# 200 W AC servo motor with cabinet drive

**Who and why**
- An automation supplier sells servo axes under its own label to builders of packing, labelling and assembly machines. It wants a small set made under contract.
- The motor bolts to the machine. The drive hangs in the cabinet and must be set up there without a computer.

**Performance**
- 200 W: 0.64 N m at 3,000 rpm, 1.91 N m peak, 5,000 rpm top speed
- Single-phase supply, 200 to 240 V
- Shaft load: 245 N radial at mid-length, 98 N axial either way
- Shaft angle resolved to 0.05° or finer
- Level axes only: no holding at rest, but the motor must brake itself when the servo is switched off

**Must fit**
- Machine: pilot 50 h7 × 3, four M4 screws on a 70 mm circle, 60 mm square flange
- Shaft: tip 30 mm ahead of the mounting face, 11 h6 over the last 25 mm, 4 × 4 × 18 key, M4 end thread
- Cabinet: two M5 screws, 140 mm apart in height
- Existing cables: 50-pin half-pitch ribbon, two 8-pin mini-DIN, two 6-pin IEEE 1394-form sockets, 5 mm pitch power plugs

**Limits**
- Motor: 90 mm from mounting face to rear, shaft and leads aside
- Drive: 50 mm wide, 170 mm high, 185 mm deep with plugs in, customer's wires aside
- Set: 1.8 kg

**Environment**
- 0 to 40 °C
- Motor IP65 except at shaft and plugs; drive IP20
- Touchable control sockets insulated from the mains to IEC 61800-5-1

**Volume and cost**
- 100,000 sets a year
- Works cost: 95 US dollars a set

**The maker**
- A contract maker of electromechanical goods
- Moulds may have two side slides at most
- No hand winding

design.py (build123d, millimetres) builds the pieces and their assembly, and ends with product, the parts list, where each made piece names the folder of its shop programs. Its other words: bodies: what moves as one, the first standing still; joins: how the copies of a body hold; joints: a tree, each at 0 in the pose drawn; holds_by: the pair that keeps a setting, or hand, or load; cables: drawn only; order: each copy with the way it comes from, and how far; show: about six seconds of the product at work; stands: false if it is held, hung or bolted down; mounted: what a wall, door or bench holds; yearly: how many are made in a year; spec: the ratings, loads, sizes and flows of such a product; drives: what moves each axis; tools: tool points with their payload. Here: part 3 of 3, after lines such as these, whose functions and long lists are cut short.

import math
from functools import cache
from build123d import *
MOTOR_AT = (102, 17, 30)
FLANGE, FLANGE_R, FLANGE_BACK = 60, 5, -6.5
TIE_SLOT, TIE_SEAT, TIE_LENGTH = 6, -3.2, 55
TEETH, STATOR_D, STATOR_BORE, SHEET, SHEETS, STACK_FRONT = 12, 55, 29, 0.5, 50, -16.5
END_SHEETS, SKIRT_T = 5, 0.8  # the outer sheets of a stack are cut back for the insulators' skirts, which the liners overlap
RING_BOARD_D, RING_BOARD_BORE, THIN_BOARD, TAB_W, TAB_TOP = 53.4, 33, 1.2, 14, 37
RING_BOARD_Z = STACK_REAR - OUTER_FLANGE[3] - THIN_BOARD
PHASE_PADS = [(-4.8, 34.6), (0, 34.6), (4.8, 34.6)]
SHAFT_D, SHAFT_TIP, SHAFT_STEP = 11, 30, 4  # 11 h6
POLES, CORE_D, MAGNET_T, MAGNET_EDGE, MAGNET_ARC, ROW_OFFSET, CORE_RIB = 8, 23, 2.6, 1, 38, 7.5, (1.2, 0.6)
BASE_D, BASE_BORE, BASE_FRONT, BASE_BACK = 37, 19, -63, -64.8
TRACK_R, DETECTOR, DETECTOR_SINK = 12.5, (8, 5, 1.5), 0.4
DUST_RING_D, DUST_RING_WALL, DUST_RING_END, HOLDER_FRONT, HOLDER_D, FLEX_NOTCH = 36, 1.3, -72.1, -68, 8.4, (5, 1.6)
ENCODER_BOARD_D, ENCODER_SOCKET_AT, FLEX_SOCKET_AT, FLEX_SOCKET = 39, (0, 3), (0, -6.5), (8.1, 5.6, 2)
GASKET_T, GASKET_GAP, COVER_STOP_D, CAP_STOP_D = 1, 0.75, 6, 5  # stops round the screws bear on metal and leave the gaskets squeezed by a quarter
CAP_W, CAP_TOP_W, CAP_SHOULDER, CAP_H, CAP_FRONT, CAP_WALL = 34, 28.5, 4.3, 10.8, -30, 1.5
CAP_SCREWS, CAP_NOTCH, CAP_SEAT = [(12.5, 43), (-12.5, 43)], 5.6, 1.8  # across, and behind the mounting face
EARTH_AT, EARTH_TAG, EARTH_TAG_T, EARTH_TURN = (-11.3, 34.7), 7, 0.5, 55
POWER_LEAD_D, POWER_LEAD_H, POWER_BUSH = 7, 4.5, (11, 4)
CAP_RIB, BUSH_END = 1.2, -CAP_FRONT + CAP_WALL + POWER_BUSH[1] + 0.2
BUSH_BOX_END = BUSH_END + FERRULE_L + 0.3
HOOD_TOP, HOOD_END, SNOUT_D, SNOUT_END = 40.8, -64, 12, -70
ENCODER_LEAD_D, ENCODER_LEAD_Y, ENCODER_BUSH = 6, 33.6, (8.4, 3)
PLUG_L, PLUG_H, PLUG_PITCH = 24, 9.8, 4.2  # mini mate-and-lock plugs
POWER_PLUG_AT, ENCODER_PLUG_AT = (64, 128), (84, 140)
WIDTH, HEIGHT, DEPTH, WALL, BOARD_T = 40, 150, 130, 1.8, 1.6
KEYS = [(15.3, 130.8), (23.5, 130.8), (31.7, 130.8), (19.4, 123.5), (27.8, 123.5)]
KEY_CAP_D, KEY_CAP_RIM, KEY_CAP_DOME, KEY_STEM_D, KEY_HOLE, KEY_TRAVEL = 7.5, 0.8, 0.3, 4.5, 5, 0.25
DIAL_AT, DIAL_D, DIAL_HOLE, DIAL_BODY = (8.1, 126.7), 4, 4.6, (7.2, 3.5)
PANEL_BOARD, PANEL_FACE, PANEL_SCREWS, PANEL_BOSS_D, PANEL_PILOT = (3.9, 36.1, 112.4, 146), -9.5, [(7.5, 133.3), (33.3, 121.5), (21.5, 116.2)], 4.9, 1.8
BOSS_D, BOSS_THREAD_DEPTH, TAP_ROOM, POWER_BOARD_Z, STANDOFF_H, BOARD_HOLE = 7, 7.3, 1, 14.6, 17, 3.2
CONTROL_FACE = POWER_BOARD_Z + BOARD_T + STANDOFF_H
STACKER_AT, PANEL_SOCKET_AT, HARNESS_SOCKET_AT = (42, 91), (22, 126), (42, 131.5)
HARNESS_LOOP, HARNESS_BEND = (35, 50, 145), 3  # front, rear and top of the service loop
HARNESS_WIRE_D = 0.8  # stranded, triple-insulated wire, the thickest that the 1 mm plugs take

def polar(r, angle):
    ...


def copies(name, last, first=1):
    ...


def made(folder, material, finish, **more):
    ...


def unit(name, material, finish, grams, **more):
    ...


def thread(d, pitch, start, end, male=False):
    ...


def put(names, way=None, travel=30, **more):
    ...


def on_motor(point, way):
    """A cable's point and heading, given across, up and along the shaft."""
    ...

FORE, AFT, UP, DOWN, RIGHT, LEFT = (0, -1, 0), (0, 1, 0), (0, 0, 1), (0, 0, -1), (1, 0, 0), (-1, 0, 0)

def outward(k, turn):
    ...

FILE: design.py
def tooth_sheets(k):
    full, cut = SHEETS - 2 * END_SHEETS, copies("End lamination", 2 * END_SHEETS * (k + 1), 2 * END_SHEETS * k + 1)
    return cut[:END_SHEETS] + copies("Tooth lamination", (k + 1) * full, k * full + 1) + cut[END_SHEETS:]


def tooth_steps(k):
    sheets, one, two = tooth_sheets(k), 2 * k + 1, 2 * k + 2
    return {"group": f"tooth {k + 1}", "steps": [
        put(sheets[0]), *[put(sheet, FORE, 3) for sheet in sheets[1:]],  # stacked in the die, so that only whole stacks are handled
        put(f"End insulator-{one}", FORE, 10), put(f"End insulator-{two}", AFT, 10),
        put(f"Slot liner-{one}", outward(k, 0), 10), put(f"Slot liner-{two}", outward(k, 180), 10),
        put(copies("Terminal pin", two, one), AFT, 10), put(f"Stator coil-{k + 1}", in_place="wound")]}


def tooth_joins(k):
    sheets, one, two = tooth_sheets(k), 2 * k + 1, 2 * k + 2
    coil = f"Stator coil-{k + 1}"
    return [*[[a, b, "glue"] for a, b in zip(sheets, sheets[1:])],  # the dimples locate the sheets, and their bonding varnish sets
            *[[f"{name}-{j}", coil, "glue"] for name in ("Slot liner", "End insulator") for j in (one, two)],  # bonded by the resin
            [f"End insulator-{one}", sheets[-1], "glue"], [f"End insulator-{two}", sheets[0], "glue"],
            *[[f"Terminal pin-{j}", other, how] for j in (one, two) for other, how in ((f"End insulator-{two}", "press"), (coil, "solder"), ("Connection board-1", "solder"))],
            [coil, "Stator resin-1", "glue"]]


def harness_wire(offset):
    """From the panel board to the control board, with a loop under the top wall that lets the front come off before it is unplugged."""
    x, start = PANEL_SOCKET_AT[0] + offset, BOARD_T - PANEL_FACE + 4.3
    (front, rear, top), r = HARNESS_LOOP, HARNESS_BEND
    low, end_x, end_z = top - 2 * r, CONTROL_FACE - 1.5, HARNESS_SOCKET_AT[1] + offset
    loop = [(start, PANEL_SOCKET_AT[1], AFT), (start + r, PANEL_SOCKET_AT[1] + r, UP), (start + r, top - r, UP), (start + 2 * r, top, AFT),
            (rear, top, AFT), (rear + r, top - r, DOWN), (rear, low, FORE), (front, low, FORE)]
    return [*[["frame", [x, y, z], list(way)] for y, z, way in loop],
            ["frame", [(x + end_x) / 2, front - 2 * r, (low + end_z) / 2], [end_x - x, 0, end_z - low]],
            ["frame", [end_x, HARNESS_SOCKET_AT[0] - 3.7, end_z], list(AFT)]]


POWER_LEAD_Y, SHEATH_END = FLANGE / 2 + GASKET_GAP + POWER_LEAD_H, -BUSH_BOX_END - CAP_RIB

TAG_X, TAG_BACK = polar(EARTH_TAG, EARTH_TURN)
ENCODER_BACK = DUST_RING_END - THIN_BOARD
ENCODER_WIRE_Z = ENCODER_BACK - 1.45
SWITCH_UNIT, DIAL_UNIT = "tactile switch 4.5 x 4.5 x 9, surface mount, 3.5 N", "rotary code switch, 16 positions with detent, 7.2 x 7.2"
DIN_UNIT, RIBBON_UNIT, SIX_PIN_UNIT = "mini-DIN socket, 8 pins, right angle", "half-pitch ribbon socket, 50 pins, right angle", "IEEE 1394 socket, 6 pins, upright"

product = {
    "name": "AC servo motor 200 W with drive",
    "yearly": 100000,
    "pieces": {
        "Flange": made("flange", "aluminium A380", "aluminium"),
        "Frame": made("frame", "aluminium 6063-T6", "aluminium", threads=[thread(2.5, 0.45, (x, FLANGE / 2, -y), (x, FLANGE / 2 - 5, -y)) for x, y in [*CAP_SCREWS, EARTH_AT]]),
        "Rear bracket": made("rear_bracket", "aluminium A380", "aluminium"),
        "Tooth lamination": made("tooth_lamination", "electrical steel M400-50A", "dark grey steel"),
        "End lamination": made("end_lamination", "electrical steel M400-50A", "dark grey steel"),
        "End insulator": made("end_insulator", "PBT-GF30 V0", "#e6dfc8 plastic"),
        "Connection board": made("connection_board", "FR4", "green"),
        "Shaft": made("shaft", "steel C45", "bright steel"),
        "Rotor core": made("rotor_core", "sintered steel", "steel"),
        "Balance ring": made("balance_ring", "brass C360", "brass"),
        "Bearing retainer": made("bearing_retainer", "steel DC01", "zinc steel"),
        "Disc hub": made("disc_hub", "aluminium 6061-T6", "aluminium"),
        "Encoder base": made("encoder_base", "PBT-GF30 V0", "black plastic"),
        "Dust ring": made("dust_ring", "PBT-GF30 V0", "black plastic"),
        "Encoder board": made("encoder_board", "FR4", "green"),
        "Cover gasket": made("cover_gasket", "rubber NBR", "black rubber"),
        "Encoder cover": made("encoder_cover", "PBT-GF30 V0", "#242522 plastic"),
        "Encoder lead bush": made("encoder_lead_bush", "rubber NBR", "black rubber"),
        "Motor label": made("motor_label", "PET", "#b4b6b6 plastic"),
        "Cap gasket": made("cap_gasket", "rubber NBR", "#b9ad78 rubber"),
        "Lead cap": made("lead_cap", "PBT-GF30 V0", "#242522 plastic"),
        "Power lead bush": made("power_lead_bush", "rubber NBR", "black rubber"),
        "Chassis": made("chassis", "aluminium A380", "#2a2b29 paint"),
        "Insulating sheet": made("insulating_sheet", "PC V0", "#d8d8d0 plastic"),
        "Power board": made("power_board", "FR4", "green"),
        "Control board": made("control_board", "FR4", "green"),
        "Panel board": made("panel_board", "FR4", "green"),
        "Side cover": made("side_cover", "PC-ABS V0", "#262925 plastic"),
        "Front cover": made("front_cover", "PC-ABS V0", "#ecece6 plastic"),
        "Port cap": made("port_cap", "TPE", "#ecece6 plastic"),
        "Key cap": made("key_cap", "silicone", "black rubber"),
        "Keypad overlay": made("keypad_overlay", "PET", "#1c8cf0 plastic"),
        "Display window": made("display_window", "PET", "#140c0a plastic"),
        "Drive label": made("drive_label", "PET", "#c6cac8 plastic"),
        "Stator coil": unit("enamelled copper wire 0.28, 192 turns, motor winding", "copper", "copper", 7.6),
        "Slot liner": unit("creased polyester slot insulation 0.2, class B, cut from the roll", "PET", "#e8e2c8 plastic", 0.15),
        "Stator resin": unit("mineral-filled epoxy potting compound, class F, 1 W/mK", "epoxy", "#3a3632 plastic", 23),
        "Terminal pin": unit("tinned brass terminal pin 1 x 6.5 with collar", "brass", "tin", 0.04),
        "Rotor magnet": unit("neodymium arc magnet N45SH, 12.5 long, for a motor rotor", "neodymium", "nickel", 1.64),
        "Shaft key": unit("parallel key DIN6885 AB 4 x 4 x 18, one end round, steel C45", "steel C45", "bright steel", 2.2),
        "Front bearing inner": {"bought": "BEARING 6001"},  # both bearings have clearance C3, and are sealed and greased for life
        "Front bearing outer": {"bought": "BEARING 6001", "finish": "blackened steel"},
        "Rear bearing inner": {"bought": "BEARING 6000"},
        "Rear bearing outer": {"bought": "BEARING 6000", "finish": "blackened steel"},
        "Wave washer": unit("wave spring washer for bearing 6001, 27.6 x 21 x 0.4, 110 N at a height of 1.4", "spring steel", "bright steel", 0.8, flexible=True),
        "Flange O-ring": {"bought": "ORING 51x1.5", "material": "rubber NBR"},
        "Hub shim": unit("shim ring DIN988 8 x 14 x 0.3", "steel", "bright steel", 0.24),
        "Code disc": unit("glass code disc 31 x 10 x 1, 2500 lines with index and commutation tracks", "glass", "clear", 1.7),
        "Encoder detector": unit("encoder photodiode chip with mask on its sub-board, A, B, Z and U, V, W outputs, flat lead, 5 V", "FR4", "#20304a plastic", 0.2),
        "Encoder emitter": unit("infrared emitter with lens, TO-46, 850 nm 20 mA", "steel", "nickel", 0.3),
        "Encoder lead socket": unit("keyed wire-to-board connector, 1 mm, 5 ways, side entry", "PA6", "#e8e0c8 plastic", 0.2),
        "Detector socket": unit("flat-lead socket FH12-8S, 0.5 mm, 8 ways, with flip lock", "PA6", "#e8e0c8 plastic", 0.15),
        "Power lead ferrule": unit("strain-relief crimp ferrule for a 7 mm sheath", "brass", "tin", 0.18),
        "Encoder lead ferrule": unit("strain-relief crimp ferrule for a 6 mm sheath", "brass", "tin", 0.16),
        "Earth tag": unit("crimp ring terminal M2.5, bare, with locking teeth", "copper", "tin", 0.1),
        "Power lead plug": unit("keyed plug, 4 ways, 4.2 pitch, 600 V 9 A", "PA6", "#eeeadc plastic", 3),
        "Encoder lead plug": unit("keyed plug, 6 ways, 4.2 pitch", "PA6", "#eeeadc plastic", 4),
        "Tie screw": {"bought": f"ISO4762 M3x{TIE_LENGTH}", "finish": "blackened steel"},
        "Cover screw": {"bought": "ISO4762 M3x8", "finish": "blackened steel"},
        "Retainer screw": {"bought": "ISO7045 M3x6"},
        "Hub screw": {"bought": "ISO7045 M3x8"},
        "Encoder screw": {"bought": "ISO7045 M2.5x20"},
        "Cap screw": {"bought": "ISO7045 M2.5x6", "finish": "blackened steel"},
        "Motor earth screw": {"bought": "ISO7045 M2.5x4"},
        "Module screw": {"bought": "ISO7045 M3x10"},
        "Power board screw": {"bought": "ISO7045 M3x6"},
        "Control board screw": {"bought": "ISO7380 M3x6"},
        "Panel screw": {"bought": "TAPPING 2.2x6.5"},
        "Earth screw": {"bought": "ISO7045 M4x8", "finish": "#2c6a38 paint"},  # green passivation, which conducts
        "Earth washer": {"bought": "DIN137 M4", "finish": "#2c6a38 paint"},  # captive on its screw, and passivated like it
        "Standoff": unit("hexagon standoff M3 x 17, male and female", "brass", "nickel", 3, threads=[thread(3, 0.5, (0, 0, 0), (0, 0, -8), True), thread(3, 0.5, (0, 0, STANDOFF_H), (0, 0, STANDOFF_H - 8))]),
        "Power module": unit("three-phase IGBT power module STGIPS10C60-H, 600 V 10 A, with over-current shutdown, SDIP-25L", "epoxy", "black plastic", 14),
        "Bus capacitor": unit("snap-in electrolytic capacitor 180 uF 400 V, 30 x 20", "aluminium", "#1c2f7a plastic", 23),
        "Varistor": unit("disc varistor 10D471K, 300 V AC", "epoxy", "#2a5fb8 plastic", 1.4),
        "Logic supply": unit("isolated converter TRI10-1211, 15 V to 5 V 2 A, reinforced insulation", "epoxy", "black plastic", 16),
        "Gate supply": unit("flyback supply module HLK-5M15, 230 V to 15 V 5 W", "epoxy", "black plastic", 30),
        "Brake relay": unit("relay G2RL-2, two changeover contacts 250 V 8 A, coil 12 V", "PBT", "black plastic", 12),
        "Charging relay": unit("relay G5NB, one closing contact 250 V 5 A, coil 5 V", "PBT", "black plastic", 4),
        "Board header": unit("stacking pin header 2 x 10, 2.54 pitch", "PBT", "black plastic", 2),
        "Board socket": unit("pin socket 2 x 10, 2.54 pitch, 8.5 high", "PBT", "black plastic", 1.6),
        "Harness socket": unit("keyed wire-to-board connector, 1 mm, 10 ways, side entry", "PA6", "#e8e0c8 plastic", 0.3),
        "Panel socket": unit("keyed wire-to-board connector, 1 mm, 10 ways, top entry", "PA6", "#e8e0c8 plastic", 0.3),
        "Supply header": unit("coded power header, 4 ways, 5 pitch, right angle, 300 V 15 A", "PBT", "#1c1c1c plastic", 7),
        "Motor header": unit("coded power header, 6 ways, 5 pitch, right angle, 300 V 15 A", "PBT", "#1c1c1c plastic", 10),
        "Supply plug": unit("coded latching spring-clamp plug, 4 ways, 5 pitch, 300 V 15 A", "PBT", "#1c1c1c plastic", 8),
        "Motor plug": unit("coded latching spring-clamp plug, 6 ways, 5 pitch, 300 V 15 A", "PBT", "#1c1c1c plastic", 12),
        "Wire link": unit("insulated copper wire link, 2 mm2", "copper", "black plastic", 1.3),
        "Release lever": unit("release lever for spring-clamp plugs", "PA6", "#e6e6ee plastic", 0.3),
        "Serial socket": unit(DIN_UNIT, "PBT", "#161616 plastic", 3),
        "Serial socket shield": unit(DIN_UNIT, "brass", "nickel", 1),
        "Signal socket": unit(RIBBON_UNIT, "zinc", "nickel", 16),
        "Signal socket insert": unit(RIBBON_UNIT, "PBT", "black plastic", 2),
        "Signal socket post": unit(RIBBON_UNIT, "brass", "brass", 0.3),
        "Feedback socket": unit(SIX_PIN_UNIT, "brass", "nickel", 2),
        "Feedback socket insert": unit(SIX_PIN_UNIT, "PBT", "black plastic", 1),
        "Display": unit("six-digit seven-segment LED display, red, common cathode, surface mount, 31 x 9", "epoxy", "#3a1412 plastic", 2.5),
        "Key switch": unit(SWITCH_UNIT, "PA6", "black plastic", 0.12),
        "Key switch plunger": unit(SWITCH_UNIT, "acetal (POM)", "grey plastic", 0.05),
        "Address switch": unit(DIAL_UNIT, "PA6", "grey plastic", 0.4),
        "Address dial": unit(DIAL_UNIT, "acetal (POM)", "#c8c4b4 plastic", 0.1),
        "Monitor pin": unit("turret test pin, gilt, 9 high", "brass", "gold", 0.15),
    },
    "bodies": {
        "frame": ["Flange-1"],
        "rotor": ["Shaft-1", "Shaft key-1", *copies("Rotor core", 2), *copies("Rotor magnet", 2 * POLES), *copies("Balance ring", 2),
                  "Front bearing inner-1", "Rear bearing inner-1", "Hub shim-1", "Disc hub-1", "Hub screw-1", "Code disc-1"],
        **{f"key {k}": [f"Key cap-{k}", f"Key switch plunger-{k}"] for k in range(1, len(KEYS) + 1)},
        "dial": ["Address dial-1"],
    },
    "joints": [
        {"name": "shaft", "type": "hinge", "on": "frame", "moves": "rotor", "at": list(MOTOR_AT), "axis": list(FORE)},
        *[{"name": f"key {k}", "type": "slide", "on": "frame", "moves": f"key {k}", "at": [x, 0, z], "axis": list(AFT), "range": [0, KEY_TRAVEL],
           "holds_by": [f"Key switch plunger-{k}", f"Key switch-{k}"]} for k, (x, z) in enumerate(KEYS, 1)],  # a key holds no setting: the switch's dome returns it
        {"name": "address", "type": "hinge", "on": "frame", "moves": "dial", "at": [DIAL_AT[0], 0, DIAL_AT[1]], "axis": list(AFT), "holds_by": ["Address dial-1", "Address switch-1"]},
    ],
    # 0.45 N m an ampere with the magnets at 90 C, and 0.40 as the teeth saturate: 1.45 A rated, 4.8 A peak; at the top speed of 5000 rpm the winding induces 215 V at most, under the bus
    "drives": [{"joint": "shaft", "by": ["Stator coil-1", "Rotor magnet-1"], "rated": 0.64, "peak": 1.91, "speed": 30000, "brake": False}],
    "tools": [{"on": "Shaft-1", "at": [MOTOR_AT[0], MOTOR_AT[1] - SHAFT_TIP / 2, MOTOR_AT[2]], "payload_kg": 25}],
    "joins": [
        *[join for k in range(TEETH) for join in tooth_joins(k)],
        ["Stator resin-1", "Frame-1", "glue"],  # the frame is also shrunk over the keyed ring of teeth, 0.09 tight
        *[[name, "Shaft-1", "press"] for name in ("Shaft key-1", *copies("Rotor core", 2), *copies("Balance ring", 2), "Front bearing inner-1", "Rear bearing inner-1")],
        *[[f"Rotor magnet-{k + 1}", f"Rotor core-{k // POLES + 1}", "glue"] for k in range(2 * POLES)],
        ["Disc hub-1", "Shaft-1", "glue"], ["Hub screw-1", "Shaft-1", "glue"],  # locked once the gap is shimmed
        ["Code disc-1", "Disc hub-1", "glue"], ["Encoder detector-1", "Encoder base-1", "glue"], ["Motor label-1", "Encoder cover-1", "glue"],
        ["Encoder lead bush-1", "Encoder cover-1", "press"],
        ["Rear bracket-1", "Frame-1", "glue"],  # liquid gasket, which only seals and can be parted
        *[[name, "Rear bracket-1", "glue"] for name in (*copies("Tie screw", 4), *copies("Cover screw", 4), *copies("Retainer screw", 2), *copies("Encoder screw", 2))],
        *[[name, "Frame-1", "glue"] for name in copies("Cap screw", 2)],  # these screws have removable thread locker, which also seals their through holes
        *[[name, "Encoder board-1", "solder"] for name in ("Encoder emitter-1", "Encoder lead socket-1", "Detector socket-1")],
        *[[name, "Power board-1", "solder"] for name in ("Power module-1", *copies("Bus capacitor", 2), *copies("Varistor", 2), "Logic supply-1", "Gate supply-1", "Brake relay-1",
                                                         "Charging relay-1", "Board header-1", "Supply header-1", "Motor header-1")],
        *[[name, "Control board-1", "solder"] for name in ("Board socket-1", "Harness socket-1", *copies("Serial socket", 2), "Signal socket-1", *copies("Feedback socket", 2))],
        *[[name, "Panel board-1", "solder"] for name in ("Panel socket-1", "Display-1", *copies("Key switch", 5), "Address switch-1", *copies("Monitor pin", 3))],
        *[[f"Key cap-{k}", f"Key switch plunger-{k}", "press"] for k in range(1, len(KEYS) + 1)],
        ["Side cover-1", "Chassis-1", "snap"], ["Front cover-1", "Side cover-1", "snap"],
        ["Insulating sheet-1", "Chassis-1", "glue"], ["Drive label-1", "Side cover-1", "glue"],  # the films are self-adhesive
        ["Keypad overlay-1", "Front cover-1", "glue"], ["Display window-1", "Front cover-1", "glue"],
        ["Supply plug-1", "Supply header-1", "snap"], ["Motor plug-1", "Motor header-1", "snap"],
        ["Wire link-1", "Motor plug-1", "press"],  # held by the plug's spring clamps
        ["Release lever-1", "Motor plug-1", "press"], ["Port cap-1", "Feedback socket-2", "press"],
    ],
    # Rails:
    #   mains 200 to 240 V, 2.4 A, at L1 and L3 of the supply plug: a fuse of 6.3 A in each line, varistor, charging resistor with its relay, bridge
    #   bus 280 to 340 V at its crest, 360 uF: feeds the power module, 10 A, and the regeneration switch for a resistor outside on RB1 and RB2;
    #     at peak torque and 3000 rpm on 200 V it sags to 197 V, where the winding needs 190 V
    #   mains at L1C and L2C: fuse 1 A, varistor, gate supply 15 V 0.33 A for the module's drivers and the brake relay; 3.3 V from it for the current controller on the live side
    #   5 V 0.5 A from the 15 V, through the isolated logic supply: control board, panel, encoder and charging relay; 3.3 V from it on each board
    #   12 to 24 V from the machine, at the 50-pin socket, for its inputs and outputs
    # Trip: a shunt in each rail of the bus shuts the module down at 18 A, on a short or an earth fault, and stops the current controller's pulses.
    # Earth: the chassis, and through the standoffs all socket shells and cable screens. Only optocouplers, a relay and the logic supply cross from the mains to the logic.
    # Motor: power module, U, V and W of the motor plug, power lead of 4 x 0.75 mm2 (1.45 A rated, 4.8 A peak), connection board; the fourth core earths the frame.
    # Encoder: 5 V (white, black) and an RS-485 pair (blue, purple) from the upper six-pin socket, encoder lead, encoder board; the grey core earths the screen; the detector plugs in by its flat lead.
    # Each RS-485 pair (encoder, at both ends; external scale; host ports) has a TVS array to the logic's ground at its socket.
    # The extension cables between drive and lead plugs are sold apart. Keys, address switch and display reach the controller by the panel harness.
    # Its loop lies free over the power board, so its wires carry reinforced insulation for the mains themselves.
    # Stop: the machine's emergency stop opens a contactor ahead of L1 and L3, and takes servo-on away; the brake relay then drops and shorts the windings.
    # The two overtravel inputs take the machine's limit switches. There is no holding brake and no fan.
    "cables": [
        {"d": POWER_LEAD_D, "finish": "black rubber", "through": [
            on_motor((0, POWER_LEAD_Y, SHEATH_END), (0, 0, 1)), on_motor((0, POWER_LEAD_Y, CAP_FRONT), (0, 0, 1)),
            on_motor((-15, 34, -15), (-1, -0.08, 0)), on_motor((-35, 24, -31), (-0.4, -0.6, -0.7)),
            ["frame", [POWER_PLUG_AT[0], POWER_PLUG_AT[1] - 25, PLUG_H / 2 + 3], [0, 1, -0.3]], ["frame", [*POWER_PLUG_AT, PLUG_H / 2], list(AFT)]]},
        {"d": ENCODER_LEAD_D, "finish": "black rubber", "through": [
            on_motor((0, ENCODER_LEAD_Y, HOOD_END), (0, 0, -1)), on_motor((0, ENCODER_LEAD_Y, SNOUT_END), (0, 0, -1)),
            on_motor((-22, 44, -84), (-1, 0.05, 0)), on_motor((-50, 24, -80), (-0.4, -1, 0)),
            ["frame", [66, 112, 18], [0.5, 0.7, -0.5]], ["frame", [*ENCODER_PLUG_AT, PLUG_H / 2], list(AFT)]]},
        *[{"d": 1.8, "finish": f"{colour} plastic", "through": [
            on_motor((0.42 * x, y, SHEATH_END), (0, 0, -1)), on_motor((x, y, RING_BOARD_Z + THIN_BOARD), (0, 0, -1))]}
          for (x, y), colour in zip(PHASE_PADS, ("black", "white", "red"))],
        {"d": 1.5, "finish": "green plastic", "through": [
            on_motor((0, POWER_LEAD_Y + 1.8, SHEATH_END), (0, 0, -1)), on_motor((-3.5, TAB_TOP + 0.8, -44.6), (-1, -0.3, -0.4)),
            on_motor((-6.8, 33.8, -44.4), (-0.1, -1, 0.4)), on_motor((EARTH_AT[0] + TAG_X, FLANGE / 2 + 1.2, -EARTH_AT[1] - TAG_BACK), (-TAG_X, -1, TAG_BACK))]},
        *[{"d": 0.8, "finish": f"{colour} plastic", "through": [
            on_motor((x, ENCODER_LEAD_Y, HOOD_END), (0, 0, 1)), on_motor((x, 31, -60.8), (0, -1, 0)), on_motor((x, 27.5, -60.8), (0, -1, 0)), on_motor((x, 24, -64.3), (0, 0, -1)),
            on_motor((x, 24, ENCODER_WIRE_Z + 3.5), (0, 0, -1)), on_motor((x, 20.5, ENCODER_WIRE_Z), (0, -1, 0)), on_motor((x, ENCODER_SOCKET_AT[1] + 3.7, ENCODER_WIRE_Z), (0, -1, 0))]}
          for x, colour in zip(range(-2, 3), ("grey", "white", "black", "blue", "purple"))],
        {"d": 0.2, "finish": "#c8781e plastic", "through": [
            on_motor((0, -TRACK_R - 2.8, BASE_BACK - 0.5), (0, -1, 0)), on_motor((0, -19, BASE_BACK - 0.7), (0, -1, -0.2)), on_motor((0, -23, -70), (0, 0, -1)),
            on_motor((0, -18, ENCODER_BACK - 1.6), (0, 1, 0)), on_motor((0, FLEX_SOCKET_AT[1] - FLEX_SOCKET[1] / 2, ENCODER_BACK - 1), (0, 1, 0))]},
        *[{"d": HARNESS_WIRE_D, "finish": "grey plastic", "through": harness_wire(k - 4.5)} for k in range(10)],
    ],
    "order": [
        *[tooth_steps(k) for k in range(TEETH)],
        {"group": "stator", "steps": [put("@tooth 1"), *[put(f"@tooth {k + 1}", AFT, 45) for k in range(1, TEETH)], put("Connection board-1", AFT, 10)]},
        {"group": "rotor", "steps": [
            put("Shaft-1"), put("Balance ring-1", AFT, 60), put("Rotor core-1", AFT, 60), put(copies("Rotor magnet", POLES), AFT, 60),
            put("Rotor core-2", AFT, 50), put(copies("Rotor magnet", 2 * POLES, POLES + 1), AFT, 50), put("Balance ring-2", AFT, 30),
            put(["Front bearing inner-1", "Front bearing outer-1"], FORE, 50)]},
        {"group": "rear end", "steps": [
            put("Rear bracket-1"), put(["Rear bearing inner-1", "Rear bearing outer-1"], AFT, 20), put("Bearing retainer-1", AFT, 10),
            put(copies("Retainer screw", 2), AFT, 15), put("@rotor", FORE, 30)]},
        {"group": "front end", "steps": [put("Flange-1"), put("Flange O-ring-1", AFT, 10), put("Wave washer-1", AFT, 15)]},
        {"group": "encoder board", "steps": [put("Encoder board-1"), put("Encoder emitter-1", FORE, 10), put(["Encoder lead socket-1", "Detector socket-1"], AFT, 10)]},
        {"group": "encoder cover", "steps": [put("Encoder cover-1"), put("Encoder lead bush-1", FORE, 15), put("Encoder lead ferrule-1", FORE, 15)]},
        {"group": "power board", "steps": [
            put("Power board-1"), put(["Power module-1", "Supply header-1", "Motor header-1"], LEFT, 15),
            put([*copies("Bus capacitor", 2), *copies("Varistor", 2), "Logic supply-1", "Gate supply-1", "Brake relay-1", "Charging relay-1", "Board header-1"], RIGHT, 15)]},
        {"group": "control board", "steps": [
            put("Control board-1"), put(["Board socket-1", "Harness socket-1"], LEFT, 15),
            *[put([f"Serial socket-{k}", f"Serial socket shield-{k}"], LEFT, 20) for k in (1, 2)],
            put(["Signal socket-1", "Signal socket insert-1", *copies("Signal socket post", 2)], LEFT, 20),
            *[put([f"Feedback socket-{k}", f"Feedback socket insert-{k}"], LEFT, 20) for k in (1, 2)]]},
        {"group": "panel board", "steps": [
            put("Panel board-1"), put("Panel socket-1", AFT, 10), put(["Display-1", *copies("Monitor pin", 3)], FORE, 10),
            *[put([f"Key switch-{k}", f"Key switch plunger-{k}"], FORE, 10) for k in range(1, len(KEYS) + 1)], put(["Address switch-1", "Address dial-1"], FORE, 10)]},
        {"group": "front", "steps": [put("Front cover-1"), put("@panel board", AFT, 40), put(copies("Panel screw", 3), AFT, 30)]},
        put("Chassis-1"), put("Insulating sheet-1", RIGHT, 33), put("@power board", RIGHT, 33), put(copies("Module screw", 2), RIGHT, 30),
        put([*copies("Standoff", 5), *copies("Power board screw", 2)], RIGHT, 25), put("@control board", RIGHT, 20), put(copies("Control board screw", 5), RIGHT, 10),
        put("Side cover-1", RIGHT, 35), put("@front", FORE, 45), put("Keypad overlay-1", FORE, 10), put("Display window-1", FORE, 10), put(copies("Key cap", 5), FORE, 10),
        put(["Port cap-1", *copies("Earth washer", 2)], FORE, 15), put(copies("Earth screw", 2), FORE, 15),
        put(["Supply plug-1", "Motor plug-1"], FORE, 20), put("Wire link-1", FORE, 15),
        put("Release lever-1", LEFT, 10), put("Drive label-1", RIGHT, 10),
        put("Frame-1", UP, 20), put("@stator", AFT, 50),  # the frame is hot, and a mandrel keeps the bore round
        put("Stator resin-1", in_place="poured"), put("@rear end", AFT, 90), put("@front end", FORE, 50), put(copies("Tie screw", 4), FORE, 60),
        put("Encoder base-1", AFT, 15), put("Encoder detector-1", AFT, 10),
        put("Hub shim-1", AFT, 15), put("Disc hub-1", AFT, 15), put("Hub screw-1", AFT, 15),  # the shim is chosen by the detector's height over the bearing's inner ring
        put("Code disc-1", AFT, 15), put("Dust ring-1", AFT, 15),  # the disc is centred on the turning shaft before its adhesive sets
        put("@encoder board", AFT, 15), put(copies("Encoder screw", 2), AFT, 25),  # then the flat lead is plugged in
        put("Cover gasket-1", AFT, 25), put("@encoder cover", AFT, 25), put(copies("Cover screw", 4), AFT, 30),
        put("Cap gasket-1", UP, 15), put("Power lead bush-1", UP, 15), put("Power lead ferrule-1", UP, 15),  # these come on the lead, whose cores are soldered into the open tab
        put("Earth tag-1", UP, 15), put("Motor earth screw-1", UP, 20), put("Lead cap-1", UP, 20), put(copies("Cap screw", 2), UP, 20),
        # The disc sits at any angle to the magnets: the closed motor is spun, and its tracks' offset from the back-EMF is stored in the encoder board's flash.
        put("Shaft key-1", UP, 10), put("Motor label-1", RIGHT, 10), put(["Power lead plug-1", "Encoder lead plug-1"], UP, 20),
    ],
    "show": [{"move": {"key 4": KEY_TRAVEL}, "seconds": 0.3}, {"move": {"key 4": 0}, "seconds": 0.3}, {"move": {"shaft": 90}, "seconds": 0.7},
             {"move": {"shaft": -180}, "seconds": 1}, {"move": {"shaft": 1440}, "seconds": 3, "steady": True}, {"move": {"shaft": 1080}, "seconds": 1}],
    "stands": False,
    "mounted": ["Flange-1", "Chassis-1"],
    # The drive is IP20, for a cabinet; the motor is IP65 but for its shaft and plugs.
    "spec": {"grams": 1620, "volts": 230, "watts": 200, "ip": 20, "size": [None, None, HEIGHT], "mates": [["Flange-1", "PCD 70"]],
             "loads": [{"on": "Shaft-1", "newtons": 245, "way": [0, 0, -1], "at": [MOTOR_AT[0], MOTOR_AT[1] - SHAFT_TIP / 2, MOTOR_AT[2]]},
                       {"on": "Shaft-1", "newtons": 98, "way": list(AFT), "at": [MOTOR_AT[0], MOTOR_AT[1] - SHAFT_TIP, MOTOR_AT[2]]},
                       {"joint": "shaft", "newton_metres": 1.91}]},
}
